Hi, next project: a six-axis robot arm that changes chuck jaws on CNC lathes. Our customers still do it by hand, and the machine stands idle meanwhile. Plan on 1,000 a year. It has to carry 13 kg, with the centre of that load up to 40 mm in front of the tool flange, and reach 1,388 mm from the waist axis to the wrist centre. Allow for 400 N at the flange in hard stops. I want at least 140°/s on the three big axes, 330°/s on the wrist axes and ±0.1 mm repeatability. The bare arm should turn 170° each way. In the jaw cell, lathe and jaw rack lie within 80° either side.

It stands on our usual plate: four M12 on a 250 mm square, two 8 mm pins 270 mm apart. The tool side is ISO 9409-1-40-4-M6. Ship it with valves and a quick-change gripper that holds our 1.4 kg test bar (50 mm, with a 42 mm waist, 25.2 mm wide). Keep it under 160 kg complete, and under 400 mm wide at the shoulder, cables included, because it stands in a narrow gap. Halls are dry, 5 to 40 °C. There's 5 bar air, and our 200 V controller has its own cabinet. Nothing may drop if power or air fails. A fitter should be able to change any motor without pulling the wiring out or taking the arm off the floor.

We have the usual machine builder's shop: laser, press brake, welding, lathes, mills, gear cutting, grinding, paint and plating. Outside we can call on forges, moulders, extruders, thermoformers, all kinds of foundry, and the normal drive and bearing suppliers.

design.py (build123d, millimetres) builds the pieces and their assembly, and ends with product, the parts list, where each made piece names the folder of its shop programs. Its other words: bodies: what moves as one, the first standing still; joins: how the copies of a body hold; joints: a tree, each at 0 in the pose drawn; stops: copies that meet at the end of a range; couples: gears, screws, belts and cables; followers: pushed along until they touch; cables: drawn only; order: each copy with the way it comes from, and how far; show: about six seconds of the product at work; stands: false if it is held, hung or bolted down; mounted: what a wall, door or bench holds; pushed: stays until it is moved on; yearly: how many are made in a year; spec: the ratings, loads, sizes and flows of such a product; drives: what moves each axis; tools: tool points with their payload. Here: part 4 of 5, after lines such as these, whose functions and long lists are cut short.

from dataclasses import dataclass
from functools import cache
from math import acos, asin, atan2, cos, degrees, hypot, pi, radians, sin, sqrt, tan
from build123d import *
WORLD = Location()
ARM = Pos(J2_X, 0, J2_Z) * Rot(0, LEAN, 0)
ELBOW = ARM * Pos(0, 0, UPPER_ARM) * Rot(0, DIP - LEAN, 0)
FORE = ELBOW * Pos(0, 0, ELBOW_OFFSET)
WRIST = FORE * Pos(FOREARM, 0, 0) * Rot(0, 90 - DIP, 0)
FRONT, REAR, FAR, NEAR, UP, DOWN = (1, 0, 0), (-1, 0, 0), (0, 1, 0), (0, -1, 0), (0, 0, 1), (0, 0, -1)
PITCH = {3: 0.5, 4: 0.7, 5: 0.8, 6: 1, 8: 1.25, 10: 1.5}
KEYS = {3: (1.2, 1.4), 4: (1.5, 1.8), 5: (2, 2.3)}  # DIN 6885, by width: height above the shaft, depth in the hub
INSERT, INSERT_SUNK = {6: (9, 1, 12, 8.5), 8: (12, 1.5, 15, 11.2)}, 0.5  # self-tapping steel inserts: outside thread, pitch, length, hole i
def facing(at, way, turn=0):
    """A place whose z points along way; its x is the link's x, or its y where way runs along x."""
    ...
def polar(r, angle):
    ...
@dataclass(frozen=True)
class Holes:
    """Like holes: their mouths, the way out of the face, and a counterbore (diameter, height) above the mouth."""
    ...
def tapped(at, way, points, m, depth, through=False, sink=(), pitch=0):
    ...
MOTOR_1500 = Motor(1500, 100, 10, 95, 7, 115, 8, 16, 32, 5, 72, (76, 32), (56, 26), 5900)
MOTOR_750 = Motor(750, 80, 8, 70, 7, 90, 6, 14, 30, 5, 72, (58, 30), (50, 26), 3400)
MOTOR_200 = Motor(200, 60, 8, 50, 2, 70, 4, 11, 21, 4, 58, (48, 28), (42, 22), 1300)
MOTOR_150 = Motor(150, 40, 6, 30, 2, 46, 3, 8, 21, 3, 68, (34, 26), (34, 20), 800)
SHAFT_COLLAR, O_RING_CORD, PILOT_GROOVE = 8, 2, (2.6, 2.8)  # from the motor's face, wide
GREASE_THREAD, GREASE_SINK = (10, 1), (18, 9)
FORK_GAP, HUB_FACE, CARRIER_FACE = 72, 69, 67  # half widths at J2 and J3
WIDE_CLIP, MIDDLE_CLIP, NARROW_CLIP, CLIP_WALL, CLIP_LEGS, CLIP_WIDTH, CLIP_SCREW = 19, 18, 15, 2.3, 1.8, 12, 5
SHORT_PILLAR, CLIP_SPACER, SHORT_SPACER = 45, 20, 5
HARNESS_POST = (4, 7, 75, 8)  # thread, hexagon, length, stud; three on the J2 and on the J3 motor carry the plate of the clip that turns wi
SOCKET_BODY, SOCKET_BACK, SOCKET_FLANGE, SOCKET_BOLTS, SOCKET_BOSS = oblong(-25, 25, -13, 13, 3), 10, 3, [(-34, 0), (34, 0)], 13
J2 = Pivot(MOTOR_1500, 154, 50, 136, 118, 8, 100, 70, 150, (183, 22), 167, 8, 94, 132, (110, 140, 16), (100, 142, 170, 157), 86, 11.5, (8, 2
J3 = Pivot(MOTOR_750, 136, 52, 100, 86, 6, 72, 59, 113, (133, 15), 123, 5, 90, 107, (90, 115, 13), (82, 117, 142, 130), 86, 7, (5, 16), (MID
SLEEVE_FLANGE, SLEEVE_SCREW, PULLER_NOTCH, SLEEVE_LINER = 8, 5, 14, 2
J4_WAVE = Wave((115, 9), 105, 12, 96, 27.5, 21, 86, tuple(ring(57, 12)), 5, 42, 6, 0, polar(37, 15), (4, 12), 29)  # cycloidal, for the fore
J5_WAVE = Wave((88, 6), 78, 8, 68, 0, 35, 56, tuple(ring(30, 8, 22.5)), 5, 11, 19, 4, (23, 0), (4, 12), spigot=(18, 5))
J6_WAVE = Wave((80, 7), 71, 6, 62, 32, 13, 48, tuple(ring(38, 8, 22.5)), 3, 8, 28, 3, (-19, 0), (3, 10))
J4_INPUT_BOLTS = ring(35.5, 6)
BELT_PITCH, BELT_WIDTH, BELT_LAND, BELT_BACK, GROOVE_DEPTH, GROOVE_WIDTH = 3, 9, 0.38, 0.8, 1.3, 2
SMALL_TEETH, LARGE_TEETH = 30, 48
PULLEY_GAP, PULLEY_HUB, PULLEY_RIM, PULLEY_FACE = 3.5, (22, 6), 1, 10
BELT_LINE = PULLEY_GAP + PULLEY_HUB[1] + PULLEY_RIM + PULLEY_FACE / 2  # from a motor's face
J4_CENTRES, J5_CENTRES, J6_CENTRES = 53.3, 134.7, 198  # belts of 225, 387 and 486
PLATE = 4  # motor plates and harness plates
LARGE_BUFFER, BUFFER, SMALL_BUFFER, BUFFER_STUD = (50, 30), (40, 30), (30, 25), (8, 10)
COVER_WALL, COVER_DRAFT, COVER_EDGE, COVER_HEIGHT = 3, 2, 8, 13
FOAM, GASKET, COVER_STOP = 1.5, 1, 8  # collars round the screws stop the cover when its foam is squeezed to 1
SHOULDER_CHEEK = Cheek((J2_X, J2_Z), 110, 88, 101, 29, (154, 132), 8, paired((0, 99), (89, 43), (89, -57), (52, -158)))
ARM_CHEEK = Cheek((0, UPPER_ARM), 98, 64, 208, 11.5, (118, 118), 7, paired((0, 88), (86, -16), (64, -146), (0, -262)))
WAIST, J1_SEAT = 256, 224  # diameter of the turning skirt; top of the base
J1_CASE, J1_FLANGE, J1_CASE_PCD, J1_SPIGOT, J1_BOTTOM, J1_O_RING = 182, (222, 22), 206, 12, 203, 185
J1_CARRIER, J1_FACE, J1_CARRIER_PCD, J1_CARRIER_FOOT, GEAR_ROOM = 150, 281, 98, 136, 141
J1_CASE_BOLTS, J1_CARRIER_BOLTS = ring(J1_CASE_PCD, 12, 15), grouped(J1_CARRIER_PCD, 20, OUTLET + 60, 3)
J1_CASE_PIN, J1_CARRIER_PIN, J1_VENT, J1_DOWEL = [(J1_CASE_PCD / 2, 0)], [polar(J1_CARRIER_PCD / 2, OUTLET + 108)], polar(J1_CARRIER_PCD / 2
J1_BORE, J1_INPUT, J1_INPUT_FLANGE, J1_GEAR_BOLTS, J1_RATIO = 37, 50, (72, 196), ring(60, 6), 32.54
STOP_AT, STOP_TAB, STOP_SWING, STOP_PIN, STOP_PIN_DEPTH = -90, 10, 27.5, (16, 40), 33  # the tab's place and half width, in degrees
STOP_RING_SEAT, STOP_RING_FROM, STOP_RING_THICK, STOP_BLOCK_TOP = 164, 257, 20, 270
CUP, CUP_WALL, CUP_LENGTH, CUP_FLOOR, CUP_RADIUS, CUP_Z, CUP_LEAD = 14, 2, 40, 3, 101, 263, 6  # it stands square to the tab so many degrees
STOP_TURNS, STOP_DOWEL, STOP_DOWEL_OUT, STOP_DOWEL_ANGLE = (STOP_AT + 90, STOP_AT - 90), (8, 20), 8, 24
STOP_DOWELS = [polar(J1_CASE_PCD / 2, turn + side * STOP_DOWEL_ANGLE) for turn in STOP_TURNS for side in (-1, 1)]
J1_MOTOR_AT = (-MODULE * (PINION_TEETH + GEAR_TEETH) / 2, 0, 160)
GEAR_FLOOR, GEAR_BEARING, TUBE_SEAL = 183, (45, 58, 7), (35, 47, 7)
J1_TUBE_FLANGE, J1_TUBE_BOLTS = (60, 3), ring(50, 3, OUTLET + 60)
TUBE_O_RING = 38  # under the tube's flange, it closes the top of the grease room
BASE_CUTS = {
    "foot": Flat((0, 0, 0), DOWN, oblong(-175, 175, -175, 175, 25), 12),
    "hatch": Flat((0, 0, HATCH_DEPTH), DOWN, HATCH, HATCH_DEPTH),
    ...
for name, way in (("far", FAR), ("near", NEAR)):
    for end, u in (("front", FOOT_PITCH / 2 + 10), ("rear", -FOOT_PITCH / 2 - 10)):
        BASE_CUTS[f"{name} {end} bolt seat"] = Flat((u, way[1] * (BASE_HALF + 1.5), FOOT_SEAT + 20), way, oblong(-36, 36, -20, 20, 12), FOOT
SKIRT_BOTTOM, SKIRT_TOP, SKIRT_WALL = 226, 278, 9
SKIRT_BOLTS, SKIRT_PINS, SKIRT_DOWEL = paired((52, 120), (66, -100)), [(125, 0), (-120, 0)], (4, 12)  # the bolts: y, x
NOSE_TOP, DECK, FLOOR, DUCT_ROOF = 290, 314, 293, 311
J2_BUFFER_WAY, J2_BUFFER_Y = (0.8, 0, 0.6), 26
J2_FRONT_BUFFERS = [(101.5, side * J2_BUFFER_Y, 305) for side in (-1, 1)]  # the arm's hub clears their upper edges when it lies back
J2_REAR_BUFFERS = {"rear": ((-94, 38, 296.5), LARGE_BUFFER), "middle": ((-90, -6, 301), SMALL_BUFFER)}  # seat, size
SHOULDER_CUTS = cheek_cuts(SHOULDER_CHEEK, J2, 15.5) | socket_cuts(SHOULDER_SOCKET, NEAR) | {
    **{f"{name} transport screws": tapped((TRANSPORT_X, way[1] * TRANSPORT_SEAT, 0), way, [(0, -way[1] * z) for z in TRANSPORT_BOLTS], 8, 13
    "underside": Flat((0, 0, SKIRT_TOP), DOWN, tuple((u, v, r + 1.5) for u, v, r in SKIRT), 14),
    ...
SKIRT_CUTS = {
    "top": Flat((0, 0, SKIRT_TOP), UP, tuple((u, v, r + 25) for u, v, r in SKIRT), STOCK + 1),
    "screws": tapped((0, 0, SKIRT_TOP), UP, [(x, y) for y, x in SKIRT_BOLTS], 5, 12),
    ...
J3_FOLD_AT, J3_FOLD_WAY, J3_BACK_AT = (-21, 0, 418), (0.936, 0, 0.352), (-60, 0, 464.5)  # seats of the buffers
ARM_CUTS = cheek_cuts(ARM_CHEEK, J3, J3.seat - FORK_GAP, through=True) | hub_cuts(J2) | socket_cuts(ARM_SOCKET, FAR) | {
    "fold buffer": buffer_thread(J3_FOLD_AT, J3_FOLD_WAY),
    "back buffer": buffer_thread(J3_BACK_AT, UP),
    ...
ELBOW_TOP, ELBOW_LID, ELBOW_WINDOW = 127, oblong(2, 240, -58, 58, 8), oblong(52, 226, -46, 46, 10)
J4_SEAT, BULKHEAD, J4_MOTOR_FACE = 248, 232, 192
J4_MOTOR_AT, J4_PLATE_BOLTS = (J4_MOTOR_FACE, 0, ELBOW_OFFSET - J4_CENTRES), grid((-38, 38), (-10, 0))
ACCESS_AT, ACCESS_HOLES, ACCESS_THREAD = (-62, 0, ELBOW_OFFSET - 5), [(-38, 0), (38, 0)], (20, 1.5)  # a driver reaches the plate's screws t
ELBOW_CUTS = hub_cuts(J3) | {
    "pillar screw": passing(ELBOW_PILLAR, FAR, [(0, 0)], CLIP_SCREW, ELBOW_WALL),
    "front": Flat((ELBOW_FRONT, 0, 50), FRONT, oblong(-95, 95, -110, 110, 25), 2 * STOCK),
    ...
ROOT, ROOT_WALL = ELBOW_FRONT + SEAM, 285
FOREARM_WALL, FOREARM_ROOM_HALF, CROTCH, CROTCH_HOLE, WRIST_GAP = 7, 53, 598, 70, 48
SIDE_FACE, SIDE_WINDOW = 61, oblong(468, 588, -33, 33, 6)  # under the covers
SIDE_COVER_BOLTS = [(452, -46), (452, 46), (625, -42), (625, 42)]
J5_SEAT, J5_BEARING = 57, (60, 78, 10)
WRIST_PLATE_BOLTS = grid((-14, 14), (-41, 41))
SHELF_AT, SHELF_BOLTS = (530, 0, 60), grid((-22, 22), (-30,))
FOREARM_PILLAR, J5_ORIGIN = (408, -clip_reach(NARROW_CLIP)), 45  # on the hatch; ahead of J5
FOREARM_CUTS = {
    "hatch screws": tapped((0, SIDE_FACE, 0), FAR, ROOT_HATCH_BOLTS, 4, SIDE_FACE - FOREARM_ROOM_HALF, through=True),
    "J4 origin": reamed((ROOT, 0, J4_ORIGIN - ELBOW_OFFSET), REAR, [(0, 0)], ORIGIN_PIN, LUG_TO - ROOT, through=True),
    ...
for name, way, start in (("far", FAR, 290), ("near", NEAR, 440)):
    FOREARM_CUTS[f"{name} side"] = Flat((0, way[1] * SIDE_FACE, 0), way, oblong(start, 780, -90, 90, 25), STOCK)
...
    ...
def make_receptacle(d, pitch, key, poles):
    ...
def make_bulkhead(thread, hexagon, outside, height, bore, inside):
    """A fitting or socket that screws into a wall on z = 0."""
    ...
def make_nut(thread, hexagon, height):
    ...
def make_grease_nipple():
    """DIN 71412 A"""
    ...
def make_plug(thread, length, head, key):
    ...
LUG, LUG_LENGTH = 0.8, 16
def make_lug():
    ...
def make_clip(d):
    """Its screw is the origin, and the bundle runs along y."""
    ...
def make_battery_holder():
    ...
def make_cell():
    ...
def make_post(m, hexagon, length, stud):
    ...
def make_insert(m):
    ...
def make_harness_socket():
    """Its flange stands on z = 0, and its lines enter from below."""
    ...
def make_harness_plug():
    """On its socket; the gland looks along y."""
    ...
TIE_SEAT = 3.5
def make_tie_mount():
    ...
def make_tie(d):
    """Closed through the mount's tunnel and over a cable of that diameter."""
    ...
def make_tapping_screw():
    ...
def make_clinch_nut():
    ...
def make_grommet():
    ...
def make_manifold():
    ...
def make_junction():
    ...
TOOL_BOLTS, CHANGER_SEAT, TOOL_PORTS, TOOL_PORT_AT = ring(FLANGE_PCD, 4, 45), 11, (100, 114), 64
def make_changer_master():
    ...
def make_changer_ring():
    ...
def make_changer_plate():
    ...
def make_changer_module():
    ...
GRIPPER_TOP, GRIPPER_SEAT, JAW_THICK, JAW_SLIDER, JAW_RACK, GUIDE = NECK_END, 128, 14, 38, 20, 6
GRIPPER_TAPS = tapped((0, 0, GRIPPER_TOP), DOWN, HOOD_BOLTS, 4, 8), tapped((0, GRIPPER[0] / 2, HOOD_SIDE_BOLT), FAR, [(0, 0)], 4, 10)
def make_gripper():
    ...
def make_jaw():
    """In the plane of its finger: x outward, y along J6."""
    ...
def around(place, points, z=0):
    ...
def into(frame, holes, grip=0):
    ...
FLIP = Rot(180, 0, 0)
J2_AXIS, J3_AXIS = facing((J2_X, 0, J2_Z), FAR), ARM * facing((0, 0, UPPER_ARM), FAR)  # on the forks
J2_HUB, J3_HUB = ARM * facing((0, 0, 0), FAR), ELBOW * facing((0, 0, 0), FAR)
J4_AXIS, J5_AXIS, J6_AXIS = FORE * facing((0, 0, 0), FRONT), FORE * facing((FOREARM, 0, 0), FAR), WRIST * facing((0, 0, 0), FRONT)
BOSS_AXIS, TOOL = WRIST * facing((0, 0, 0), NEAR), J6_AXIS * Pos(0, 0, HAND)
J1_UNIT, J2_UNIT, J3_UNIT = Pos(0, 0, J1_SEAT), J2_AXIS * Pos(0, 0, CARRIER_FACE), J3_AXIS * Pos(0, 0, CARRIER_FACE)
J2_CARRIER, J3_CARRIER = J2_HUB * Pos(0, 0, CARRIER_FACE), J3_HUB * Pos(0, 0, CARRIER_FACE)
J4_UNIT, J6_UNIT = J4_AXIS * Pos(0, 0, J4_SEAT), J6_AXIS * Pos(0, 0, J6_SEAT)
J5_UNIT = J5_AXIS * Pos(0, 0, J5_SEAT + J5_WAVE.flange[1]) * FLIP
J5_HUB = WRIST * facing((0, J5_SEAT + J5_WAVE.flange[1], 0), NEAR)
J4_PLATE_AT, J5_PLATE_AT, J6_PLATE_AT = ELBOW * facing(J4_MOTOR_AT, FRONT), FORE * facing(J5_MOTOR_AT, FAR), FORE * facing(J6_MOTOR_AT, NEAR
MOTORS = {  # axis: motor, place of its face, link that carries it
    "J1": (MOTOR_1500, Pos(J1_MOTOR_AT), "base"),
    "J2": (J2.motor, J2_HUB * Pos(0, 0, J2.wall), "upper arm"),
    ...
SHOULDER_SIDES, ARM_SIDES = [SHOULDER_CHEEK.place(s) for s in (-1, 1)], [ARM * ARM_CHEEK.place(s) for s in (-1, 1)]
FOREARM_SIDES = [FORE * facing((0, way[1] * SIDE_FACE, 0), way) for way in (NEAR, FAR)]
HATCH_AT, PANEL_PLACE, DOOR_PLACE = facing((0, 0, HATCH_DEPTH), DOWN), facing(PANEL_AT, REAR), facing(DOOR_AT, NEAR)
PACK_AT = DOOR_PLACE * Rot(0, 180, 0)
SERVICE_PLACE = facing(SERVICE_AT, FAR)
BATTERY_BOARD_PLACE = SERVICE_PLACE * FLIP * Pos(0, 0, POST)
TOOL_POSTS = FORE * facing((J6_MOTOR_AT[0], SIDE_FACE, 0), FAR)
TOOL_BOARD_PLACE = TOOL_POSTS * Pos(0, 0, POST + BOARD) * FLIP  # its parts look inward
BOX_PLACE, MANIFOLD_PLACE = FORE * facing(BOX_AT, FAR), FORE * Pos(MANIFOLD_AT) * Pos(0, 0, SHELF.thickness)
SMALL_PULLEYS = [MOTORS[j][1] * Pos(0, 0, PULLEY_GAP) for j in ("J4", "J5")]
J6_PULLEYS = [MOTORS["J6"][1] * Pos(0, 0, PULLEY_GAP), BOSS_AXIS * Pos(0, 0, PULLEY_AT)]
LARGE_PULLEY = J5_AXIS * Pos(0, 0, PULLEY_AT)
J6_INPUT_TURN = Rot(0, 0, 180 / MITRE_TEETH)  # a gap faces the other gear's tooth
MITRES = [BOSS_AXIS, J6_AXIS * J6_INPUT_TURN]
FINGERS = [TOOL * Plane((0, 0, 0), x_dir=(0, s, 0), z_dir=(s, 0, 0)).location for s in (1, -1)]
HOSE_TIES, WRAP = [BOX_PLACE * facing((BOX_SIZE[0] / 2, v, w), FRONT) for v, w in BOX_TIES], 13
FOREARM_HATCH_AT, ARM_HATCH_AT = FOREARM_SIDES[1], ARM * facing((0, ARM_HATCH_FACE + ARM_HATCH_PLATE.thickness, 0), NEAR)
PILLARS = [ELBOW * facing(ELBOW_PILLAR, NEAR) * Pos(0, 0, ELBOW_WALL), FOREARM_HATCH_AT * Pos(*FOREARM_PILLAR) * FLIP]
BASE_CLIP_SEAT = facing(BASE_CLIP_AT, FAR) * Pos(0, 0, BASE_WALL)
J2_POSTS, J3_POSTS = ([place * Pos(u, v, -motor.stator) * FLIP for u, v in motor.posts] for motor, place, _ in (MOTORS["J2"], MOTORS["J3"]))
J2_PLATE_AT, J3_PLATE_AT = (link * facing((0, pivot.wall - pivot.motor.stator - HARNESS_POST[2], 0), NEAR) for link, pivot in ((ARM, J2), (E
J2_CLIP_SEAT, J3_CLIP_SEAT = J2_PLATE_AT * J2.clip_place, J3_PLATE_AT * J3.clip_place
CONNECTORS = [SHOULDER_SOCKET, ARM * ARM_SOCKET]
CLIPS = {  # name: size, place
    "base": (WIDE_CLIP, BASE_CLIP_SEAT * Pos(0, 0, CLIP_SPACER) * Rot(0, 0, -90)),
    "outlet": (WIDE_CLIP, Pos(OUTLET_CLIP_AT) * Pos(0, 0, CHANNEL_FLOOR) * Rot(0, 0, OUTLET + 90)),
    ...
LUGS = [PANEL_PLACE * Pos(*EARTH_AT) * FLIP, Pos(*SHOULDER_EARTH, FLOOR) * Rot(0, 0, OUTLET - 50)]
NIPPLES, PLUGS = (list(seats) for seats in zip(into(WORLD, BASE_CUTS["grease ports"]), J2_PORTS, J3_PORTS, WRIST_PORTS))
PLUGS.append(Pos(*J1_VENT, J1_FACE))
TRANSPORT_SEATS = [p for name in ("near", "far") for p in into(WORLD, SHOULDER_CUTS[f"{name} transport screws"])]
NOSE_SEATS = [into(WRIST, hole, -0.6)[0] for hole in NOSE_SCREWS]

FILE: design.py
J2_BUFFERS = [facing(at, J2_BUFFER_WAY) for at in J2_FRONT_BUFFERS]
REAR_BUFFER_AT, MIDDLE_BUFFER_AT = [Pos(at) for at, _ in J2_REAR_BUFFERS.values()]
J3_BUFFERS = [ARM * facing(J3_FOLD_AT, J3_FOLD_WAY), ARM * Pos(J3_BACK_AT)]
STOP_RING_AT, STOP_PIN_AT = Pos(0, 0, STOP_RING_FROM) * Rot(0, 0, STOP_AT), Pos(*polar(J1_CASE_PCD / 2, STOP_AT + 180), SKIRT_TOP + STOP_PIN_DEPTH) * FLIP
STOP_BLOCKS = [Pos(0, 0, STOP_FOOT) * Rot(0, 0, turn) for turn in STOP_TURNS]
STOP_CUPS = [into(block, thread)[0] for block, thread in zip(STOP_BLOCKS, CUP_THREADS)]
STOP_SEATS = [p for block in STOP_BLOCKS for p in into(block, STOP_SCREWS)]
J1_CASE_SEATS = [p for p in into(WORLD, BASE_CUTS["reducer screws"], J1_FLANGE[1]) if all((p.position - q.position).length > 2 * STOP_GRIP for q in STOP_SEATS)]
DOWELS = {  # name: size, body, the piece that it is pressed into, the middles of its copies, which look out of that piece
    "J1 case dowel": (J1_DOWEL, "base", "J1 reducer case", [p * FLIP for p in around(J1_UNIT, J1_CASE_PIN)]),
    "Stop dowel": (STOP_DOWEL, "base", "J1 reducer case", around(WORLD, STOP_DOWELS, STOP_FOOT + STOP_DOWEL_OUT - STOP_DOWEL[1] / 2)),
    "J1 carrier dowel": (J1_DOWEL, "shoulder", "J1 reducer carrier", around(WORLD, J1_CARRIER_PIN, J1_FACE)),
    "Skirt dowel": (SKIRT_DOWEL, "shoulder", "Skirt", into(WORLD, SKIRT_CUTS["dowels"])),
    "J2 case dowel": (J2.dowel, "shoulder", "J2 reducer case", [p * FLIP for p in around(J2_UNIT, J2.case_pin, J2.seat - CARRIER_FACE)]),
    "J2 carrier dowel": (J2.dowel, "upper arm", "J2 reducer carrier", [p * FLIP for p in around(J2_CARRIER, J2.carrier_pin)]),
    "J3 case dowel": (J3.dowel, "upper arm", "J3 reducer case", [p * FLIP for p in around(J3_UNIT, J3.case_pin, J3.seat - CARRIER_FACE)]),
    "J3 carrier dowel": (J3.dowel, "elbow", "J3 reducer carrier", [p * FLIP for p in around(J3_CARRIER, J3.carrier_pin)]),
    "J4 dowel": (J4_WAVE.dowel, "forearm", "Forearm", into(FORE, FOREARM_CUTS["output dowel"])),
    "J5 dowel": (J5_WAVE.dowel, "wrist", "Wrist housing", into(WRIST, WRIST_CUTS["J5 dowel"])),
    "J6 dowel": (J6_WAVE.dowel, "flange", "Tool flange", [p * FLIP for p in around(J6_UNIT, [J6_WAVE.pin], J6_WAVE.front)]),
    "Neck dowel": (NECK_DOWEL, "flange", "Tool neck", into(TOOL, TOOL_NECK[4]) + into(TOOL, TOOL_NECK[5])),
}
INSERTS = {  # name: thread, body, the places of their upper ends
    "J2 carrier insert": (J2.carrier_screw, "upper arm", into(ARM, ARM_CUTS["carrier screws"], -INSERT_SUNK)),
    "J3 carrier insert": (J3.carrier_screw, "elbow", into(ELBOW, ELBOW_CUTS["carrier screws"], -INSERT_SUNK)),
}
SHAFT_KEYS = [BOSS_AXIS * facing(keyway.at, keyway.way, 90) for keyway in SHAFT_KEYWAYS]
HOOD_AT, HOOD_SPACER_AT = TOOL * Pos(0, 0, HOOD_TOP), into(TOOL, GRIPPER_TAPS[1])[0]
J4_SLOT_PLACES = [p * FLIP for p in around(J4_AXIS, J4_PLATE_BOLTS, J4_MOTOR_FACE)]
WRIST_SLOT_PLACES = around(J5_PLATE_AT, WRIST_PLATE_BOLTS, PLATE) + around(J6_PLATE_AT, WRIST_PLATE_BOLTS, PLATE)
WASHER = {4: (4.3, 9, 0.8), 6: (6.4, 12, 1.6), 8: (8.4, 16, 1.6)}  # ISO 7089


def set_screw(place, shaft, z):
    return place * facing((shaft.shaft / 2 + KEYS[shaft.key][0] + SET_SCREW, 0, z), FRONT)


SET_SCREWS = ([set_screw(p, shaft, PULLEY_HUB[1] / 2) for p, shaft in zip([*SMALL_PULLEYS, LARGE_PULLEY, *J6_PULLEYS], (MOTOR_200, MOTOR_200, J5_WAVE, MOTOR_150, J6_WAVE))]
              + [set_screw(p, J6_WAVE, MITRE_BACK - 4.5) for p in MITRES])


def motor_screws(axis):
    motor, place, _ = MOTORS[axis]
    return around(place * FLIP, motor.bolts, motor.flange)


def clip_screw(link):
    return [CLIPS[link][1] * Pos(0, 0, CLIP_LEGS)]


# All screws are class 12.9 (button heads 10.9); those in aluminium are torqued as class 8.8, which its threads bear even as cast.
# Those of the J2 and J3 reducers get their full torque, and friction then carries 3,080 N m at J2 and 1,240 at J3, five times the rated torques. The carriers' go into steel inserts,
# the J2 case's into iron, and the J3 case's, which stand too near its bore for inserts, 3 d deep into aluminium, where they strip at 20 kN and are drawn to 11.
# Screws and set screws get a thread locker, but for those of the covers
CAP, BUTTON = "ISO4762", "ISO7380"
SCREWS = {  # name: standard, thread, length, body, the places under their heads
    "J1 case screw": (CAP, 8, 35, "base", J1_CASE_SEATS),
    "Stop block screw": (CAP, 8, 50, "base", STOP_SEATS),
    "Stop cup screw": (CAP, 4, 10, "base", [p * Pos(0, 0, CUP_FLOOR) for p in STOP_CUPS]),
    "J1 gear screw": (CAP, 5, 10, "J1 input", into(WORLD, CENTRE_GEAR[2])),
    "Pinion screw": (CAP, 6, 12, "J1 rotor", [Pos(*J1_MOTOR_AT[:2], PINION_SEAT + 1.6)]),
    "J1 motor screw": (CAP, 8, 25, "base", motor_screws("J1")),
    "Skirt screw": (CAP, 5, 20, "shoulder", into(WORLD, SHOULDER_CUTS["skirt screws"])),
    "J1 carrier screw": (CAP, 10, 25, "shoulder", around(WORLD, J1_CARRIER_BOLTS, FLOOR)),
    "Tube screw": (BUTTON, 4, 10, "shoulder", into(WORLD, J1_TUBE[2])),
    "Shoulder lid screw": (BUTTON, 4, 8, "shoulder", into(WORLD, SHOULDER_CUTS["lid screws"], SHOULDER_LID.thickness)),
    "Transport screw": (CAP, 8, 12, "shoulder", [p * Pos(0, 0, WASHER[8][2]) for p in TRANSPORT_SEATS]),
    "Outlet clip screw": (CAP, 5, 8, "shoulder", clip_screw("outlet")),
    "J2 case screw": (CAP, 8, 35, "shoulder", into(WORLD, SHOULDER_CUTS["reducer screws"], J2.flange[1])),
    "J2 carrier screw": (CAP, 8, 75, "upper arm", around(J2_CARRIER, J2.carrier_bolts, J2.length - J2.screw_sink)),
    "J2 input screw": (CAP, 6, 20, "J2 rotor", [J2_CARRIER * Pos(0, 0, input_seat(J2))]),
    "J2 motor screw": (CAP, 8, 25, "upper arm", motor_screws("J2")),
    "J2 sleeve screw": (CAP, 5, 20, "shoulder", into(WORLD, SHOULDER_CUTS["sleeve screws"], SLEEVE_FLANGE)),
    "J2 post screw": (BUTTON, 4, 10, "upper arm", [p * Pos(0, 0, HARNESS_POST[2] + PLATE) for p in J2_POSTS]),
    "J2 clip screw": (CAP, 5, 30, "upper arm", clip_screw("J2")),
    "Shoulder socket screw": (CAP, 5, 12, "shoulder", into(WORLD, SHOULDER_CUTS["socket screws"], SOCKET_FLANGE)),
    "Shoulder earth screw": (BUTTON, 4, 8, "shoulder", [LUGS[1] * Pos(0, 0, LUG)]),
    "Shoulder cover screw": (CAP, 4, 12, "shoulder", [p for side in SHOULDER_SIDES for p in around(side, SHOULDER_CHEEK.screws, GASKET + COVER_WALL)]),
    "J3 case screw": (CAP, 5, 30, "upper arm", into(ARM, ARM_CUTS["reducer screws"], J3.flange[1])),
    "J3 carrier screw": (CAP, 6, 65, "elbow", around(J3_CARRIER, J3.carrier_bolts, J3.length - J3.screw_sink)),
    "J3 input screw": (CAP, 6, 20, "J3 rotor", [J3_CARRIER * Pos(0, 0, input_seat(J3))]),
    "J3 motor screw": (CAP, 6, 20, "elbow", motor_screws("J3")),
    "J3 sleeve screw": (CAP, 5, 20, "upper arm", into(ARM, ARM_CUTS["sleeve screws"], SLEEVE_FLANGE)),
    "J3 post screw": (BUTTON, 4, 10, "elbow", [p * Pos(0, 0, HARNESS_POST[2] + PLATE) for p in J3_POSTS]),
    "J3 clip screw": (CAP, 5, 12, "elbow", clip_screw("J3")),
    "Cheek clip screw": (CAP, 5, 10, "upper arm", clip_screw("cheek")),
    "Arm clip screw": (CAP, 5, 10, "upper arm", clip_screw("arm")),
    "Arm socket screw": (CAP, 5, 12, "upper arm", into(ARM, ARM_CUTS["socket screws"], SOCKET_FLANGE)),
    "Arm hatch screw": (BUTTON, 4, 10, "upper arm", into(ARM, ARM_CUTS["hatch screws"], ARM_HATCH_PLATE.thickness)),
    "Elbow clip screw": (CAP, 5, 10, "elbow", clip_screw("elbow")),
    "Elbow pillar screw": (BUTTON, 5, 16, "elbow", into(ELBOW, ELBOW_CUTS["pillar screw"])),
    "Forearm clip screw": (CAP, 5, 10, "forearm", clip_screw("forearm")),
    "Forearm pillar screw": (BUTTON, 5, 12, "forearm", around(FOREARM_HATCH_AT, [FOREARM_PILLAR], HATCH_PLATE.thickness)),
    "Hatch screw": (BUTTON, 4, 10, "forearm", into(FORE, FOREARM_CUTS["hatch screws"], HATCH_PLATE.thickness)),
    "Base clip screw": (CAP, 5, 30, "base", clip_screw("base")),
    "Service screw": (BUTTON, 4, 10, "base", into(WORLD, BASE_CUTS["service screws"], SERVICE_COVER.thickness)),
    "Arm cover screw": (CAP, 4, 12, "upper arm", [p for side in ARM_SIDES for p in around(side, ARM_CHEEK.screws, GASKET + COVER_WALL)]),
    "J4 motor screw": (CAP, 4, 12, "elbow", motor_screws("J4")),
    "J4 plate screw": (CAP, 4, 16, "elbow", [p * Pos(0, 0, WASHER[4][2]) for p in J4_SLOT_PLACES]),
    "Hollow pulley screw": (CAP, 3, 16, "J4 input", into(J4_AXIS, HOLLOW_PULLEY[2])),
    "J4 case screw": (CAP, 4, 16, "elbow", into(ELBOW, ELBOW_CUTS["J4 reducer screws"], J4_WAVE.flange[1])),
    "Elbow lid screw": (BUTTON, 4, 10, "elbow", into(ELBOW, ELBOW_CUTS["lid screws"], ELBOW_COVER.thickness)),

    "J4 output screw": (CAP, 5, 25, "forearm", around(J4_AXIS, J4_WAVE.output_bolts, ROOT_WALL)),
    "Crotch screw": (BUTTON, 4, 10, "forearm", into(FORE, FOREARM_CUTS["crotch screws"], CROTCH_PLATE.thickness)),
    "J5 case screw": (CAP, 4, 14, "forearm", into(FORE, FOREARM_CUTS["J5 reducer screws"], J5_WAVE.flange[1])),
    "J5 output screw": (CAP, 5, 16, "wrist", around(BOSS_AXIS, J5_WAVE.output_bolts, -J5_WALL)),
    "Boss screw": (CAP, 4, 16, "wrist", into(BOSS_AXIS, WRIST_BOSS[2])),
    "Cap screw": (CAP, 4, 25, "wrist", into(J6_AXIS, WRIST_CAP[2])),
    "Flange screw": (CAP, 3, 16, "flange", into(J6_AXIS, FLANGE_SCREWS)),
    "J5 motor screw": (CAP, 4, 12, "forearm", motor_screws("J5")),
    "J6 motor screw": (CAP, 3, 10, "forearm", motor_screws("J6")),
    "Wrist plate screw": (CAP, 4, 12, "forearm", [p * Pos(0, 0, WASHER[4][2]) for p in WRIST_SLOT_PLACES]),
    "Tool board screw": (BUTTON, 3, 6, "forearm", around(TOOL_POSTS, WRIST_PLATE_BOLTS, POST + BOARD)),
    "Forearm cover screw": (CAP, 4, 12, "forearm", [p for side in FOREARM_SIDES for p in around(side, SIDE_COVER_BOLTS, COVER_WALL)]),
    "Forearm transport screw": (BUTTON, 6, 8, "forearm", into(FORE, FOREARM_CUTS["transport screw"])),
    "Battery board screw": (BUTTON, 3, 6, "base", around(BATTERY_BOARD_PLACE, BATTERY_BOARD_BOLTS, BOARD)),
    "Bottom screw": (BUTTON, 4, 10, "base", into(WORLD, BASE_CUTS["hatch screws"], BOTTOM_PLATE.thickness)),
    "Receptacle screw": (CAP, 3, 6, "base", around(PANEL_PLACE, RECEPTACLE_SCREWS, CONNECTOR_PLATE.thickness + 3)),
    "Earth screw": (BUTTON, 4, 8, "base", around(PANEL_PLACE, [EARTH_AT], CONNECTOR_PLATE.thickness)),
    "Panel screw": (BUTTON, 4, 10, "base", into(WORLD, BASE_CUTS["panel screws"], CONNECTOR_PLATE.thickness)),
    "Holder screw": (BUTTON, 3, 5, "base", around(PACK_AT, PACK_BOLTS, 2)),
    "Door screw": (BUTTON, 4, 10, "base", into(WORLD, BASE_CUTS["door screws"], BATTERY_COVER.thickness)),
    "Shelf screw": (BUTTON, 5, 12, "forearm", into(FORE, FOREARM_CUTS["shelf screws"], SHELF.thickness)),
    "Manifold screw": (CAP, 4, 25, "forearm", around(MANIFOLD_PLACE, MANIFOLD_BOLTS, MANIFOLD_BASE)),
    "Junction screw": (BUTTON, 4, 8, "forearm", around(FORE * Pos(JUNCTION_AT) * FLIP, JUNCTION_BOLTS, SHEET)),
    "Changer screw": (CAP, 6, 20, "flange", around(TOOL, TOOL_BOLTS, CHANGER_SEAT)),
    "Neck screw": (CAP, 5, 12, "flange", into(TOOL, TOOL_NECK[2])),
    "Gripper screw": (CAP, 5, 25, "flange", around(TOOL, GRIPPER_BOLTS, GRIPPER_SEAT)),
    "Hood screw": (BUTTON, 4, 10, "flange", into(TOOL, GRIPPER_TAPS[0], 2 * SHEET)),
    "Hood side screw": (CAP, 4, 16, "flange", into(TOOL, GRIPPER_TAPS[1], HOOD_SPACER + SHEET)),
    "Front finger screw": (CAP, 5, 20, "front jaw", into(FINGERS[0], FINGER_SCREWS)),
    "Rear finger screw": (CAP, 5, 20, "rear jaw", into(FINGERS[1], FINGER_SCREWS)),
}


def screws(name):
    kind, m, length, _, places = SCREWS[name]
    return [place * make_screw(kind, m, length) for place in places]


def dowels(name):
    (d, length), _, _, places = DOWELS[name]
    return [place * Pos(0, 0, -length / 2) * make_dowel(d, length) for place in places]


def inserts(name):
    m, _, places = INSERTS[name]
    return [place * make_insert(m) for place in places]


def motor_o_ring(axis):
    motor, place, _ = MOTORS[axis]
    return place * Pos(0, 0, PILOT_GROOVE[0] + PILOT_GROOVE[1] / 2) * make_o_ring(motor.o_ring)


def clips(size):
    return [place * make_clip(d) for d, place in CLIPS.values() if d == size]


def fitted(make, *motors):
    return [MOTORS[axis][1] * make(MOTORS[axis][0]) for axis in motors]


def each(places, piece):
    return [place * piece for place in places]


BIG, SMALL = ("J1", "J2"), ("J4", "J5")
GEAR_BEARING_AT = Pos(0, 0, GEAR_FLOOR - GEAR_BEARING[2])
J2_BEARING_AT, J3_BEARING_AT = J2_HUB * Pos(0, 0, -HUB_FACE), J3_HUB * Pos(0, 0, -HUB_FACE)
J5_BEARING_AT = BOSS_AXIS * Pos(0, 0, WRIST_GAP + 2)
MITRE_BEARING_AT, SHAFT_BEARING_AT = BOSS_AXIS * Pos(0, 0, BOSS_FROM), BOSS_AXIS * Pos(0, 0, OUTER_BEARING)
O_RING_LIFT = Pos(0, 0, 0.4 * O_RING_CORD)
NUT_PLACES = [BOX_PLACE * facing((u, SHEET - BOX_SIZE[1] / 2, w), FAR) for u, w in BOX_NUTS]
GROMMET_PLACES = [BOX_PLACE * facing((u, side * BOX_SIZE[1] / 2, w), (0, -side, 0)) for u, w, side in BOX_GROMMETS] + [HOOD_AT * Pos(-HOOD_INLET, 0)]
AIR_FITTINGS = around(PANEL_PLACE, AIR_INLETS, CONNECTOR_PLATE.thickness) + into(FORE, FOREARM_CUTS["air ports"])
BOARD_POST, POSTS = (3, 5.5, POST, 4), around(BATTERY_BOARD_PLACE, BATTERY_BOARD_BOLTS, -POST) + around(TOOL_POSTS, WRIST_PLATE_BOLTS)
AIR_FITTING, HAND_SOCKET = (10, 14, 12, 16, 6, 12), (16, 18, 15, 14, 9, 12)
GREASE_PLUG, ACCESS_PLUG = (GREASE_THREAD[0], 8, 14, 5), (ACCESS_THREAD[0], 6, 24, 8)  # thread, length, head, key
AIR_NUT, EARTH_NUT, PILLAR_HEXAGON = (10, 14, 5), (4, 7, 3.2), 8

if __name__ == "__main__":
    assembly = Compound(children=[
        WORLD * make_base(),  # Base-1
        WORLD * make_skirt(),  # Skirt-1
        WORLD * make_shoulder(),  # Shoulder-1
        ARM * make_upper_arm(),  # Upper arm-1
        ELBOW * make_elbow_housing(),  # Elbow housing-1
        FORE * make_forearm(),  # Forearm-1
        WRIST * make_wrist_housing(),  # Wrist housing-1
        *each(SHOULDER_SIDES, make_shoulder_gasket()),  # Shoulder gasket
        *each([p * Pos(0, 0, GASKET) for p in SHOULDER_SIDES], make_shoulder_cover()),  # Shoulder cover
        *each(ARM_SIDES, make_arm_gasket()),  # Arm gasket
        *each([p * Pos(0, 0, GASKET) for p in ARM_SIDES], make_arm_cover()),  # Arm cover
        *each(FOREARM_SIDES, make_forearm_cover()),  # Forearm cover
        Pos(0, 0, DECK) * make_shoulder_lid(),  # Shoulder lid-1
        ELBOW * Pos(0, 0, ELBOW_TOP) * make_elbow_lid(),  # Elbow lid-1
        FORE * facing((CROTCH, 0, 0), FRONT) * make_crotch_plate(),  # Crotch plate-1
        FOREARM_HATCH_AT * make_forearm_hatch(),  # Forearm hatch-1
        ARM_HATCH_AT * make_arm_hatch(),  # Arm hatch-1
        *fitted(make_motor, *BIG),  # Motor 1500 W
        *fitted(make_rotor, *BIG),  # Rotor 1500 W
        *fitted(make_brake, *BIG),  # Brake 1500 W
        *fitted(make_encoder, *BIG),  # Encoder 1500 W
        *fitted(make_motor, "J3"),  # Motor 750 W
        *fitted(make_rotor, "J3"),  # Rotor 750 W
        *fitted(make_brake, "J3"),  # Brake 750 W
        *fitted(make_encoder, "J3"),  # Encoder 750 W
        *fitted(make_motor, *SMALL),  # Motor 200 W
        *fitted(make_rotor, *SMALL),  # Rotor 200 W
        *fitted(make_brake, *SMALL),  # Brake 200 W
        *fitted(make_encoder, *SMALL),  # Encoder 200 W
        *fitted(make_motor, "J6"),  # Motor 150 W
        *fitted(make_rotor, "J6"),  # Rotor 150 W
        *fitted(make_brake, "J6"),  # Brake 150 W
        *fitted(make_encoder, "J6"),  # Encoder 150 W
        J1_UNIT * make_j1_case(),  # J1 reducer case-1
        J1_UNIT * make_j1_carrier(),  # J1 reducer carrier-1
        J1_UNIT * make_j1_input(),  # J1 reducer input-1
        J1_UNIT * O_RING_LIFT * make_o_ring(J1_O_RING),  # J1 O-ring-1
        WORLD * make_centre_gear(),  # Centre gear-1
        Pos(*J1_MOTOR_AT[:2], 0) * make_pinion(),  # Pinion-1
        Pos(*J1_MOTOR_AT[:2], PINION_SEAT) * make_ring(6.4, 18, 1.6),  # Pinion washer-1
        GEAR_BEARING_AT * make_inner_ring(GEAR_BEARING),  # Gear bearing inner ring-1
        GEAR_BEARING_AT * make_outer_ring(GEAR_BEARING),  # Gear bearing outer ring-1
        Pos(0, 0, J1_MOTOR_AT[2]) * make_seal(TUBE_SEAL),  # Tube seal-1
        Pos(0, 0, J1_FACE) * FLIP * O_RING_LIFT * make_o_ring(TUBE_O_RING),  # Tube O-ring-1
        WORLD * make_j1_tube(),  # J1 tube-1
        WORLD * make_j1_liner(),  # J1 liner-1
        motor_o_ring("J1"),  # J1 motor O-ring-1
        motor_o_ring("J2"),  # J2 motor O-ring-1
        motor_o_ring("J3"),  # J3 motor O-ring-1
        STOP_RING_AT * make_stop_ring(),  # Stop ring-1
        *each(STOP_BLOCKS, make_stop_block()),  # Stop block
        *each(STOP_CUPS, make_stop_cup()),  # Stop cup
        STOP_PIN_AT * make_dowel(*STOP_PIN),  # Stop pin-1
        *each(NIPPLES, make_grease_nipple()),  # Grease nipple
        *each(PLUGS, make_plug(*GREASE_PLUG)),  # Grease plug
        J2_UNIT * make_reducer_case(J2),  # J2 reducer case-1
        J2_CARRIER * make_reducer_carrier(J2),  # J2 reducer carrier-1
        J2_CARRIER * make_reducer_input(J2),  # J2 reducer input-1
        J2_CARRIER * O_RING_LIFT * make_o_ring(J2.o_ring),  # J2 O-ring-1
        J2_BEARING_AT * make_inner_ring(J2.bearing),  # J2 bearing inner ring-1
        J2_BEARING_AT * make_outer_ring(J2.bearing),  # J2 bearing outer ring-1
        J2_AXIS * FLIP * make_j2_sleeve(),  # J2 sleeve-1
        J2_AXIS * FLIP * make_j2_liner(),  # J2 liner-1
        J2_PLATE_AT * make_j2_harness_plate(),  # J2 harness plate-1
        *each(J2_BUFFERS, make_buffer(BUFFER)),  # J2 buffer
        REAR_BUFFER_AT * make_buffer(LARGE_BUFFER),  # J2 rear buffer-1
        MIDDLE_BUFFER_AT * make_buffer(SMALL_BUFFER),  # J2 middle buffer-1
        J3_UNIT * make_reducer_case(J3),  # J3 reducer case-1
        J3_CARRIER * make_reducer_carrier(J3),  # J3 reducer carrier-1
        J3_CARRIER * make_reducer_input(J3),  # J3 reducer input-1
        J3_CARRIER * O_RING_LIFT * make_o_ring(J3.o_ring),  # J3 O-ring-1
        J3_BEARING_AT * make_inner_ring(J3.bearing),  # J3 bearing inner ring-1
        J3_BEARING_AT * make_outer_ring(J3.bearing),  # J3 bearing outer ring-1
        J3_AXIS * FLIP * make_j3_sleeve(),  # J3 sleeve-1
        J3_AXIS * FLIP * make_j3_liner(),  # J3 liner-1
        J3_PLATE_AT * make_j3_harness_plate(),  # J3 harness plate-1
        *each(J3_BUFFERS, make_buffer(SMALL_BUFFER)),  # J3 buffer
        J4_UNIT * make_wave_case(J4_WAVE),  # J4 reducer case-1
        J4_UNIT * make_wave_output(J4_WAVE),  # J4 reducer output-1
        J4_UNIT * make_wave_input(J4_WAVE),  # J4 reducer input-1
        J4_AXIS * make_hollow_pulley(),  # Hollow pulley-1
        J4_AXIS * make_j4_tube(),  # J4 tube-1
        J4_PLATE_AT * make_j4_motor_plate(),  # J4 motor plate-1
        J4_PLATE_AT * Pos(0, 0, BELT_LINE) * Rot(0, 0, 90) * make_belt(J4_CENTRES, LARGE_TEETH),  # J4 belt-1
        *each(into(ELBOW, ELBOW_CUTS["access holes"]), make_plug(*ACCESS_PLUG)),  # Access plug
        J5_UNIT * make_wave_case(J5_WAVE),  # J5 reducer case-1
        J5_HUB * make_wave_output(J5_WAVE),  # J5 reducer output-1
        J5_UNIT * make_wave_input(J5_WAVE),  # J5 reducer input-1
        J5_BEARING_AT * make_inner_ring(J5_BEARING),  # J5 bearing inner ring-1
        J5_BEARING_AT * make_outer_ring(J5_BEARING),  # J5 bearing outer ring-1
        J5_PLATE_AT * make_j5_motor_plate(),  # J5 motor plate-1
        J5_PLATE_AT * Pos(0, 0, BELT_LINE) * make_belt(J5_CENTRES, LARGE_TEETH),  # J5 belt-1
        *each(SMALL_PULLEYS, make_pulley(SMALL_TEETH, MOTOR_200.shaft, MOTOR_200.key, True)),  # Motor pulley
        LARGE_PULLEY * make_pulley(LARGE_TEETH, J5_WAVE.shaft, J5_WAVE.key, False),  # J5 pulley-1
        J6_PULLEYS[0] * make_pulley(SMALL_TEETH, MOTOR_150.shaft, MOTOR_150.key, True),  # J6 motor pulley-1
        J6_PULLEYS[1] * make_pulley(SMALL_TEETH, MITRE_BORE, SHAFT_B, False),  # J6 pulley-1
        J6_PLATE_AT * make_j6_motor_plate(),  # J6 motor plate-1
        J6_PLATE_AT * Pos(0, 0, BELT_LINE) * make_belt(J6_CENTRES, SMALL_TEETH),  # J6 belt-1
        BOSS_AXIS * make_wrist_boss(),  # Wrist boss-1
        BOSS_AXIS * make_bevel_shaft(),  # Bevel shaft-1
        MITRE_BEARING_AT * make_inner_ring(MITRE_BEARING),  # Mitre bearing inner ring-1
        MITRE_BEARING_AT * make_outer_ring(MITRE_BEARING),  # Mitre bearing outer ring-1
        BOSS_AXIS * Pos(0, 0, SEAL_TO) * FLIP * make_seal(SHAFT_SEAL),  # Shaft seal-1
        SHAFT_BEARING_AT * make_inner_ring(SHAFT_BEARING),  # Shaft bearing inner ring-1
        SHAFT_BEARING_AT * make_outer_ring(SHAFT_BEARING),  # Shaft bearing outer ring-1
        BOSS_AXIS * Pos(0, 0, SIDE_FACE - 1) * make_circlip(),  # Circlip-1
        MITRES[0] * make_mitre_gear(),  # Mitre gear-1
        MITRES[1] * make_mitre_gear(),  # Mitre gear-2
        *each(SET_SCREWS, make_set_screw()),  # Set screw
        *each(SHAFT_KEYS, make_shaft_key()),  # Shaft key
        *each(NOSE_SEATS, make_set_screw()),  # Nose screw
        J6_UNIT * make_wave_case(J6_WAVE),  # J6 reducer case-1
        J6_UNIT * make_wave_output(J6_WAVE),  # J6 reducer output-1
        J6_UNIT * J6_INPUT_TURN * make_wave_input(J6_WAVE),  # J6 reducer input-1
        J6_AXIS * make_wrist_cap(),  # Wrist cap-1
        J6_AXIS * Pos(0, 0, CAP_END) * FLIP * make_seal(FLANGE_SEAL),  # Flange seal-1
        J6_AXIS * make_tool_flange(),  # Tool flange-1
        HATCH_AT * make_bottom_plate(),  # Bottom plate-1
        PANEL_PLACE * make_connector_plate(),  # Connector plate-1
        SERVICE_PLACE * make_service_cover(),  # Service cover-1
        DOOR_PLACE * make_battery_cover(),  # Battery cover-1
        PACK_AT * make_battery_holder(),  # Battery holder-1
        *each([PACK_AT * facing((u, -25.25, 8.75), FAR) for u in (-15.5, 0, 15.5)], make_cell()),  # Cell
        PANEL_PLACE * Pos(*RECEPTACLES[0], CONNECTOR_PLATE.thickness) * make_receptacle(*POWER_SHELL),  # Power receptacle-1
        PANEL_PLACE * Pos(*RECEPTACLES[1], CONNECTOR_PLATE.thickness) * make_receptacle(*SIGNAL_SHELL),  # Signal receptacle-1
        *each(AIR_FITTINGS, make_bulkhead(*AIR_FITTING)),  # Air fitting
        *each(into(FORE, FOREARM_CUTS["hand socket"]), make_bulkhead(*HAND_SOCKET)),  # Signal socket
        *each([p * FLIP for p in around(PANEL_PLACE, AIR_INLETS)], make_nut(*AIR_NUT)),  # Fitting nut
        *each(LUGS, make_lug()),  # Earth lug
        LUGS[0] * Pos(0, 0, LUG) * make_nut(*EARTH_NUT),  # Earth nut-1
        *each(CONNECTORS, make_harness_socket()),  # Harness socket
        *each(CONNECTORS, make_harness_plug()),  # Harness plug
        *each(J2_POSTS + J3_POSTS, make_post(*HARNESS_POST)),  # Harness post

        *each(PILLARS, make_nut(CLIP_SCREW, PILLAR_HEXAGON, SHORT_PILLAR)),  # Short pillar
        *each([BASE_CLIP_SEAT, J2_CLIP_SEAT], make_ring(5.3, 10, CLIP_SPACER)),  # Clip spacer
        J3_CLIP_SEAT * make_ring(5.3, 10, SHORT_SPACER),  # Short spacer-1
        *clips(WIDE_CLIP),  # Wide clip
        *clips(MIDDLE_CLIP),  # Middle clip
        *clips(NARROW_CLIP),  # Narrow clip
        *each(POSTS, make_post(*BOARD_POST)),  # Board post
        BATTERY_BOARD_PLACE * make_battery_board(),  # Battery board-1
        TOOL_BOARD_PLACE * make_tool_board(),  # Tool board-1
        *each(HOSE_TIES, make_tie_mount()),  # Tie mount
        *each(HOSE_TIES, make_tie(WRAP)),  # Hose tie
        *each([p * Pos(0, 0, TIE_SEAT) for p in HOSE_TIES], make_tapping_screw()),  # Tie mount screw
        FORE * Pos(SHELF_AT) * make_valve_shelf(),  # Valve shelf-1
        BOX_PLACE * make_valve_box(),  # Valve box-1
        *each(NUT_PLACES, make_clinch_nut()),  # Clinch nut
        *each(GROMMET_PLACES, make_grommet()),  # Grommet
        FORE * Pos(JUNCTION_AT) * make_junction(),  # Junction block-1
        MANIFOLD_PLACE * make_manifold(),  # Valve manifold-1
        TOOL * make_changer_master(),  # Changer master-1
        TOOL * make_changer_ring(),  # Changer lock ring-1
        TOOL * make_changer_plate(),  # Changer tool plate-1
        TOOL * make_changer_module(),  # Changer signal module-1
        TOOL * make_tool_neck(),  # Tool neck-1
        HOOD_AT * make_gripper_hood(),  # Gripper hood-1
        HOOD_AT * Pos(0, 0, SHEET) * Rot(0, 0, 90) * make_hood_sides(),  # Hood sides-1
        HOOD_SPACER_AT * make_ring(4.3, 8, HOOD_SPACER),  # Hood spacer-1
        TOOL * make_gripper(),  # Gripper-1
        FINGERS[0] * make_jaw(),  # Front jaw-1
        FINGERS[1] * make_jaw(),  # Rear jaw-1
        *each(FINGERS, make_finger()),  # Finger
        TOOL * facing((0, 0, BAR_AT), REAR) * make_test_bar(),  # Test bar-1
        *each(J4_SLOT_PLACES + WRIST_SLOT_PLACES, make_ring(*WASHER[4])),  # Slot washer
        *each(TRANSPORT_SEATS, make_ring(*WASHER[8])),  # Transport washer
        *dowels("J1 case dowel"),  # J1 case dowel
        *dowels("Stop dowel"),  # Stop dowel
        *dowels("J1 carrier dowel"),  # J1 carrier dowel
        *dowels("Skirt dowel"),  # Skirt dowel
        *dowels("J2 case dowel"),  # J2 case dowel
        *dowels("J2 carrier dowel"),  # J2 carrier dowel
        *dowels("J3 case dowel"),  # J3 case dowel
        *dowels("J3 carrier dowel"),  # J3 carrier dowel
        *dowels("J4 dowel"),  # J4 dowel
        *dowels("J5 dowel"),  # J5 dowel
        *dowels("J6 dowel"),  # J6 dowel
        *dowels("Neck dowel"),  # Neck dowel
        *inserts("J2 carrier insert"),  # J2 carrier insert
        *inserts("J3 carrier insert"),  # J3 carrier insert
        *screws("J1 case screw"),  # J1 case screw
        *screws("J1 gear screw"),  # J1 gear screw
        *screws("Pinion screw"),  # Pinion screw
        *screws("J1 motor screw"),  # J1 motor screw
        *screws("Skirt screw"),  # Skirt screw
        *screws("J1 carrier screw"),  # J1 carrier screw
        *screws("Tube screw"),  # Tube screw
        *screws("Shoulder lid screw"),  # Shoulder lid screw
        *screws("Transport screw"),  # Transport screw
        *screws("J2 case screw"),  # J2 case screw
        *screws("J2 carrier screw"),  # J2 carrier screw
        *screws("J2 input screw"),  # J2 input screw
        *screws("J2 motor screw"),  # J2 motor screw
        *screws("J2 sleeve screw"),  # J2 sleeve screw
        *screws("J2 clip screw"),  # J2 clip screw
        *screws("Shoulder earth screw"),  # Shoulder earth screw
        *screws("Shoulder cover screw"),  # Shoulder cover screw
        *screws("J3 case screw"),  # J3 case screw
        *screws("J3 carrier screw"),  # J3 carrier screw
        *screws("J3 input screw"),  # J3 input screw
        *screws("J3 motor screw"),  # J3 motor screw
        *screws("J3 sleeve screw"),  # J3 sleeve screw
        *screws("J3 clip screw"),  # J3 clip screw
        *screws("Elbow clip screw"),  # Elbow clip screw
        *screws("Elbow pillar screw"),  # Elbow pillar screw
        *screws("Forearm clip screw"),  # Forearm clip screw
        *screws("Forearm pillar screw"),  # Forearm pillar screw
        *screws("Base clip screw"),  # Base clip screw
        *screws("Outlet clip screw"),  # Outlet clip screw
        *screws("Arm clip screw"),  # Arm clip screw
        *screws("Cheek clip screw"),  # Cheek clip screw
        *screws("J2 post screw"),  # J2 post screw
        *screws("J3 post screw"),  # J3 post screw
        *screws("Shoulder socket screw"),  # Shoulder socket screw
        *screws("Arm socket screw"),  # Arm socket screw
        *screws("Arm hatch screw"),  # Arm hatch screw
        *screws("Stop cup screw"),  # Stop cup screw
        *screws("Hatch screw"),  # Hatch screw
        *screws("Stop block screw"),  # Stop block screw
        *screws("Service screw"),  # Service screw
        *screws("Arm cover screw"),  # Arm cover screw
        *screws("J4 motor screw"),  # J4 motor screw
        *screws("J4 plate screw"),  # J4 plate screw
        *screws("Hollow pulley screw"),  # Hollow pulley screw
        *screws("J4 case screw"),  # J4 case screw
        *screws("Elbow lid screw"),  # Elbow lid screw
        *screws("J4 output screw"),  # J4 output screw
        *screws("Crotch screw"),  # Crotch screw
        *screws("J5 case screw"),  # J5 case screw
        *screws("J5 output screw"),  # J5 output screw
        *screws("Boss screw"),  # Boss screw
        *screws("Cap screw"),  # Cap screw
        *screws("Flange screw"),  # Flange screw
        *screws("J5 motor screw"),  # J5 motor screw
        *screws("J6 motor screw"),  # J6 motor screw
        *screws("Wrist plate screw"),  # Wrist plate screw
        *screws("Tool board screw"),  # Tool board screw
        *screws("Forearm cover screw"),  # Forearm cover screw
        *screws("Forearm transport screw"),  # Forearm transport screw
        *screws("Battery board screw"),  # Battery board screw
        *screws("Bottom screw"),  # Bottom screw
        *screws("Receptacle screw"),  # Receptacle screw
        *screws("Earth screw"),  # Earth screw
        *screws("Panel screw"),  # Panel screw
        *screws("Holder screw"),  # Holder screw
        *screws("Door screw"),  # Door screw
        *screws("Shelf screw"),  # Shelf screw
        *screws("Manifold screw"),  # Manifold screw
        *screws("Junction screw"),  # Junction screw
        *screws("Changer screw"),  # Changer screw
        *screws("Neck screw"),  # Neck screw
        *screws("Gripper screw"),  # Gripper screw
        *screws("Hood screw"),  # Hood screw
        *screws("Hood side screw"),  # Hood side screw
        *screws("Front finger screw"),  # Front finger screw
        *screws("Rear finger screw"),  # Rear finger screw
    ])


# ================================================================ product
def copies(name, *numbers):
    return [f"{name}-{k}" for k in numbers or range(1, len((SCREWS | DOWELS | INSERTS)[name][-1]) + 1)]


def one(*names):
    return [f"{name}-1" for name in names]


def pointing(place, way=UP):
    return [round(v, 5) for v in (place * Pos(way)).position - place.position]


def point(place, at=(0, 0, 0)):
    return [round(v, 3) for v in (place * Pos(at)).position]


def made(name, material, finish, *features):
    threads = [t for f in features if isinstance(f, Holes) and f.pitch for t in f.threads()]
    return {name: {"folder": name.lower().replace(" ", "_"), "material": material, "finish": finish} | ({"threads": threads} if threads else {})}


def bought(name, sold_as, material, finish, grams, *threads, **more):
    return {name: {"bought": sold_as, "material": material, "finish": finish, "grams": grams, **more} | ({"threads": [t for group in threads for t in group]} if threads else {})}


def female(points, z, m, depth):
    return tapped((0, 0, z), UP if depth > 0 else DOWN, points, m, abs(depth)).threads()


def male(d, pitch, length):
    return [{"male": True, "d": d, "pitch": pitch, "from": [0, 0, 0], "to": [0, 0, -length]}]


def servo(motor):
    name, w = f"AC servo motor {motor.watts} W 200 V, 3000 rpm rated, with keyed shaft, oil seal, 24 V holding brake and absolute encoder", f"{motor.watts} W"
    end = [female([(0, 0)], motor.shaft_length, 6, 14)] if motor.wet else []
    shield = [female([(u, -v) for u, v in motor.posts], -motor.stator, HARNESS_POST[0], -HARNESS_POST[3] - 2)] if motor.wet else []
    return (bought(f"Motor {w}", name, "aluminium and electrical steel", "black paint", round(0.57 * motor.grams), *shield) | bought(f"Rotor {w}", name, "steel", "bright steel", round(0.22 * motor.grams), *end)
            | bought(f"Brake {w}", name, "steel", "blackened steel", round(0.18 * motor.grams)) | bought(f"Encoder {w}", name, "PBT", "dark red plastic", round(0.03 * motor.grams)))


def reducer(axis, name, output, grams, output_threads=(), input_threads=()):
    return (bought(f"{axis} reducer case", name, "alloy steel", "grey steel", grams[0]) | bought(f"{axis} reducer {output}", name, "alloy steel", "bright steel", grams[1], *output_threads)
            | bought(f"{axis} reducer input", name, "alloy steel", "bright steel", grams[2], *input_threads))


def grease_threads(points, z):
    return tapped((0, 0, z), UP, points, GREASE_THREAD[0], 10, pitch=GREASE_THREAD[1]).threads()


def wave_threads(wave):
    return [female(wave.output_bolts, wave.front, wave.output_screw, 11)]


def bearing(name, number, size, grams, play="C4"):
    sold_as = "thin section ball bearing {}, {} x {} x {}, sealed, {}".format(number, *size, play)
    return bought(f"{name} inner ring", sold_as, "bearing steel", "bright steel", round(0.35 * grams)) | bought(f"{name} outer ring", sold_as, "bearing steel", "bright steel", round(0.65 * grams))


def hub_thread(bore, z):
    return Holes(((PULLEY_HUB[0] / 2, 0, z),), FRONT, 4, (PULLEY_HUB[0] - bore) / 2, PITCH[4]).threads()


def pulley(name, kind, teeth, bore, grams):
    return bought(name, f"{kind} toothed pulley, round-tooth 3 mm, {teeth} teeth, for a 9 wide belt, bore {bore} with keyway", "aluminium 6061", "aluminium", grams, hub_thread(bore, PULLEY_HUB[1] / 2))


def nut(name, sold_as, size, pitch, grams):
    thread, _, height = size
    return bought(name, sold_as, "brass", "nickel", grams, Holes(((0, 0, height),), UP, thread, height, pitch).threads())


def post(name, size, material, finish, grams):
    m, _, length, stud = size
    return bought(name, f"hexagon standoff M{m} x {length}, male and female", material, finish, grams, male(m, PITCH[m], stud), female([(0, 0)], length, m, 2 * m))


def insert(name):
    m = INSERTS[name][0]
    d, pitch, length, _ = INSERT[m]
    return bought(name, f"self-tapping threaded insert M{m}, outside {d} x {pitch}, {length} long, case hardened", "steel", "zinc steel", round(0.005 * (d * d - m * m) * length, 1),
                  male(d, -pitch, length), female([(0, 0)], 0, m, length))


def buffer(name, size, grams, shore=90):
    return bought(name, "polyurethane buffer {} x {}, {} Shore A, with M8 stud".format(*size, shore), "polyurethane rubber", "black rubber", grams, male(BUFFER_STUD[0], PITCH[8], BUFFER_STUD[1]))


def clamp(name, d, grams):
    return bought(name, f"cushioned harness clamp for {d} mm, long foot, M5", "steel", "black rubber", grams)


def jaw(name):
    return bought(name, GRIPPER_NAME, "steel", "blackened steel", 80, Holes(tuple((FINGER_GAP, v, 0) for v, _ in FINGER_BOLTS), FRONT, 5, 12, PITCH[5]).threads())


def belt(name, length):
    return bought(name, f"timing belt round-tooth 3 mm, 9 wide, endless, {length} long, {length // BELT_PITCH} teeth", "rubber", "black rubber", round(length / 50), flexible=True)


GREY, CREAM, CAST, BAR_STOCK = "#d2d3d5 paint", "#e4e0d6 paint", "aluminium A356", "aluminium 6061-T6"
STEEL_SHEET, STRONG_SHEET = "steel DC01", "structural steel S355"
CHANGER_NAME = "pneumatic tool changer, 20 kg, ISO 9409-1-40-4-M6, stays locked without air, with signal module, lock sensor and tool stand interlock"
GRIPPER_NAME = "rack and pinion gripper with air cylinder of 32 mm bore, 2 jaws, 14 mm stroke each, 158 N, with a 45 N gripping spring and jaw sensors"
CONNECTOR_NAME = "modular connector, keyed and latched, 30 poles 250 V 10 A with earth first, 48 poles 30 V, 2 air couplings for 6 mm tube; socket, and plug with side gland for 16 to 20 mm"
TIE_NAME = "cable tie 2.5 x 100, nylon, 80 N"
PACK_NAME = "battery pack, 3 lithium cells ER6 3.6 V in a holder, each with diode and fuse, with leads"
PIECES = (
    made("Base", "cast iron", GREY, *BASE_CUTS.values()) | made("Skirt", CAST, GREY, *SKIRT_CUTS.values()) | made("Shoulder", "ductile cast iron GJS-400-15", GREY, *SHOULDER_CUTS.values())
    | made("Upper arm", CAST, GREY, *ARM_CUTS.values()) | made("Elbow housing", CAST, GREY, *ELBOW_CUTS.values()) | made("Forearm", CAST, GREY, *FOREARM_CUTS.values())
    | made("Wrist housing", CAST, GREY, *WRIST_CUTS.values())
    | made("Shoulder cover", "PC-ABS", "#d2d3d5 plastic") | made("Arm cover", "PC-ABS", "#d2d3d5 plastic") | made("Forearm cover", "PC-ABS", "#d2d3d5 plastic")
    | made("Shoulder gasket", "foam", "grey rubber") | made("Arm gasket", "foam", "grey rubber")
    | made("Shoulder lid", STEEL_SHEET, GREY) | made("Elbow lid", STEEL_SHEET, GREY) | made("Crotch plate", STEEL_SHEET, GREY) | made("Forearm hatch", STEEL_SHEET, GREY)
    | made("Stop ring", STRONG_SHEET, "blackened steel") | made("Stop block", "steel C45", "blackened steel", *CUP_THREADS) | made("J1 liner", "acetal (POM)", "white plastic")
    | made("Bottom plate", STEEL_SHEET, "zinc steel") | made("Connector plate", STEEL_SHEET, "zinc steel", *CONNECTOR_PLATE.taps)
    | made("Battery cover", STEEL_SHEET, GREY, *BATTERY_COVER.taps) | made("Service cover", STRONG_SHEET, GREY, *SERVICE_COVER.taps)
    | made("J4 motor plate", STRONG_SHEET, "blackened steel", *J4_PLATE.taps) | made("J5 motor plate", STRONG_SHEET, "blackened steel", *J5_PLATE.taps) | made("J6 motor plate", STRONG_SHEET, "blackened steel", *J6_PLATE.taps)
    | made("Centre gear", "case-hardening steel 16MnCr5", "steel") | made("Pinion", "case-hardening steel 16MnCr5", "steel") | made("J1 tube", "steel C45", "steel") | made("J4 tube", "acetal (POM)", "white plastic")
    | made("J2 sleeve", BAR_STOCK, "aluminium", *sleeve_sizes(J2)) | made("J3 sleeve", BAR_STOCK, "aluminium", *sleeve_sizes(J3))
    | made("Hollow pulley", BAR_STOCK, "aluminium") | made("Wrist boss", BAR_STOCK, "aluminium")
    | made("Bevel shaft", "steel C45", "steel") | made("Wrist cap", BAR_STOCK, GREY) | made("Tool flange", "steel C45", "nickel", *TOOL_FLANGE[2:])
    | made("Battery board", "FR4", "green") | made("Tool board", "FR4", "green")
    | made("Valve shelf", STRONG_SHEET, CREAM) | made("Valve box", STRONG_SHEET, CREAM) | made("Gripper hood", STRONG_SHEET, CREAM) | made("Hood sides", STRONG_SHEET, CREAM)
    | made("Tool neck", BAR_STOCK, "aluminium", *TOOL_NECK[2:]) | made("Finger", BAR_STOCK, "aluminium")
    | made("Stop cup", "mild steel S235", "blackened steel") | made("Arm hatch", STEEL_SHEET, GREY) | made("J2 liner", "acetal (POM)", "white plastic") | made("J3 liner", "acetal (POM)", "white plastic")
    | made("J2 harness plate", STRONG_SHEET, "blackened steel", *J2_HARNESS_PLATE.taps) | made("J3 harness plate", STRONG_SHEET, "blackened steel", *J3_HARNESS_PLATE.taps)
    | servo(MOTOR_1500) | servo(MOTOR_750) | servo(MOTOR_200) | servo(MOTOR_150)
    | reducer("J1", "cycloidal reducer, hollow, size 50, 32.54 to 1, 490 N m, with main bearings for a tilting moment of 1764 N m", "carrier", (6300, 7600, 700),
              [female(J1_CARRIER_BOLTS, J1_FACE - J1_SEAT, 10, 18), female(J1_TUBE_BOLTS, J1_FACE - J1_SEAT, 4, 9), grease_threads([J1_VENT], J1_FACE - J1_SEAT)],
              [female(J1_GEAR_BOLTS, J1_INPUT_FLANGE[1] - J1_SEAT, 5, -6.7)])
    | reducer("J2", "cycloidal reducer, size 60, 161 to 1, 600 N m, with main bearings, input gear, seal and grease ports", "carrier", (2900, 6000, 330), [grease_threads(J2.grease_ports, J2.length - GREASE_SINK[1])])
    | reducer("J3", "cycloidal reducer, size 25, 126 to 1, 245 N m, with main bearings, input gear, seal and grease ports", "carrier", (1250, 2550, 240), [grease_threads(J3.grease_ports, J3.length - GREASE_SINK[1])])
    | reducer("J4", "cycloidal reducer, hollow, size 115, 55 to 1, 130 N m, bore 29, sealed, with roller bearings for a tilting moment of 550 N m", "output", (1900, 600, 200), wave_threads(J4_WAVE),
              [female(J4_INPUT_BOLTS, J4_INPUT_END - J4_SEAT, 3, -5.6)])
    | reducer("J5", "strain wave reducer, shaft unit 20, 50 to 1, 25 N m, crossed roller bearing", "output", (690, 240, 40), wave_threads(J5_WAVE))
    | reducer("J6", "strain wave reducer, shaft unit 17, 50 to 1, 16 N m, crossed roller bearing", "output", (600, 170, 50), wave_threads(J6_WAVE))
    | bearing("Gear bearing", 6809, GEAR_BEARING, 40, "C3") | bearing("J2 bearing", 6822, J2.bearing, 500) | bearing("J3 bearing", 6818, J3.bearing, 280) | bearing("J5 bearing", 6812, J5_BEARING, 105)
    | bearing("Shaft bearing", 6900, SHAFT_BEARING, 10, "C3") | {f"Mitre bearing {part} ring": {"bought": "BEARING 6901"} for part in ("inner", "outer")}
    | {f"{name} O-ring": {"bought": f"ORING {bore}x{O_RING_CORD}"} for name, bore in (("J1", J1_O_RING), ("Tube", TUBE_O_RING), ("J2", J2.o_ring), ("J3", J3.o_ring))}
    | {f"{axis} motor O-ring": {"bought": f"ORING {motor.o_ring}x{O_RING_CORD}"} for axis, (motor, _, _) in MOTORS.items() if motor.wet}
    | {name: {"bought": "ISO2338 {}x{}".format(*size)} for name, (size, *_) in DOWELS.items()}
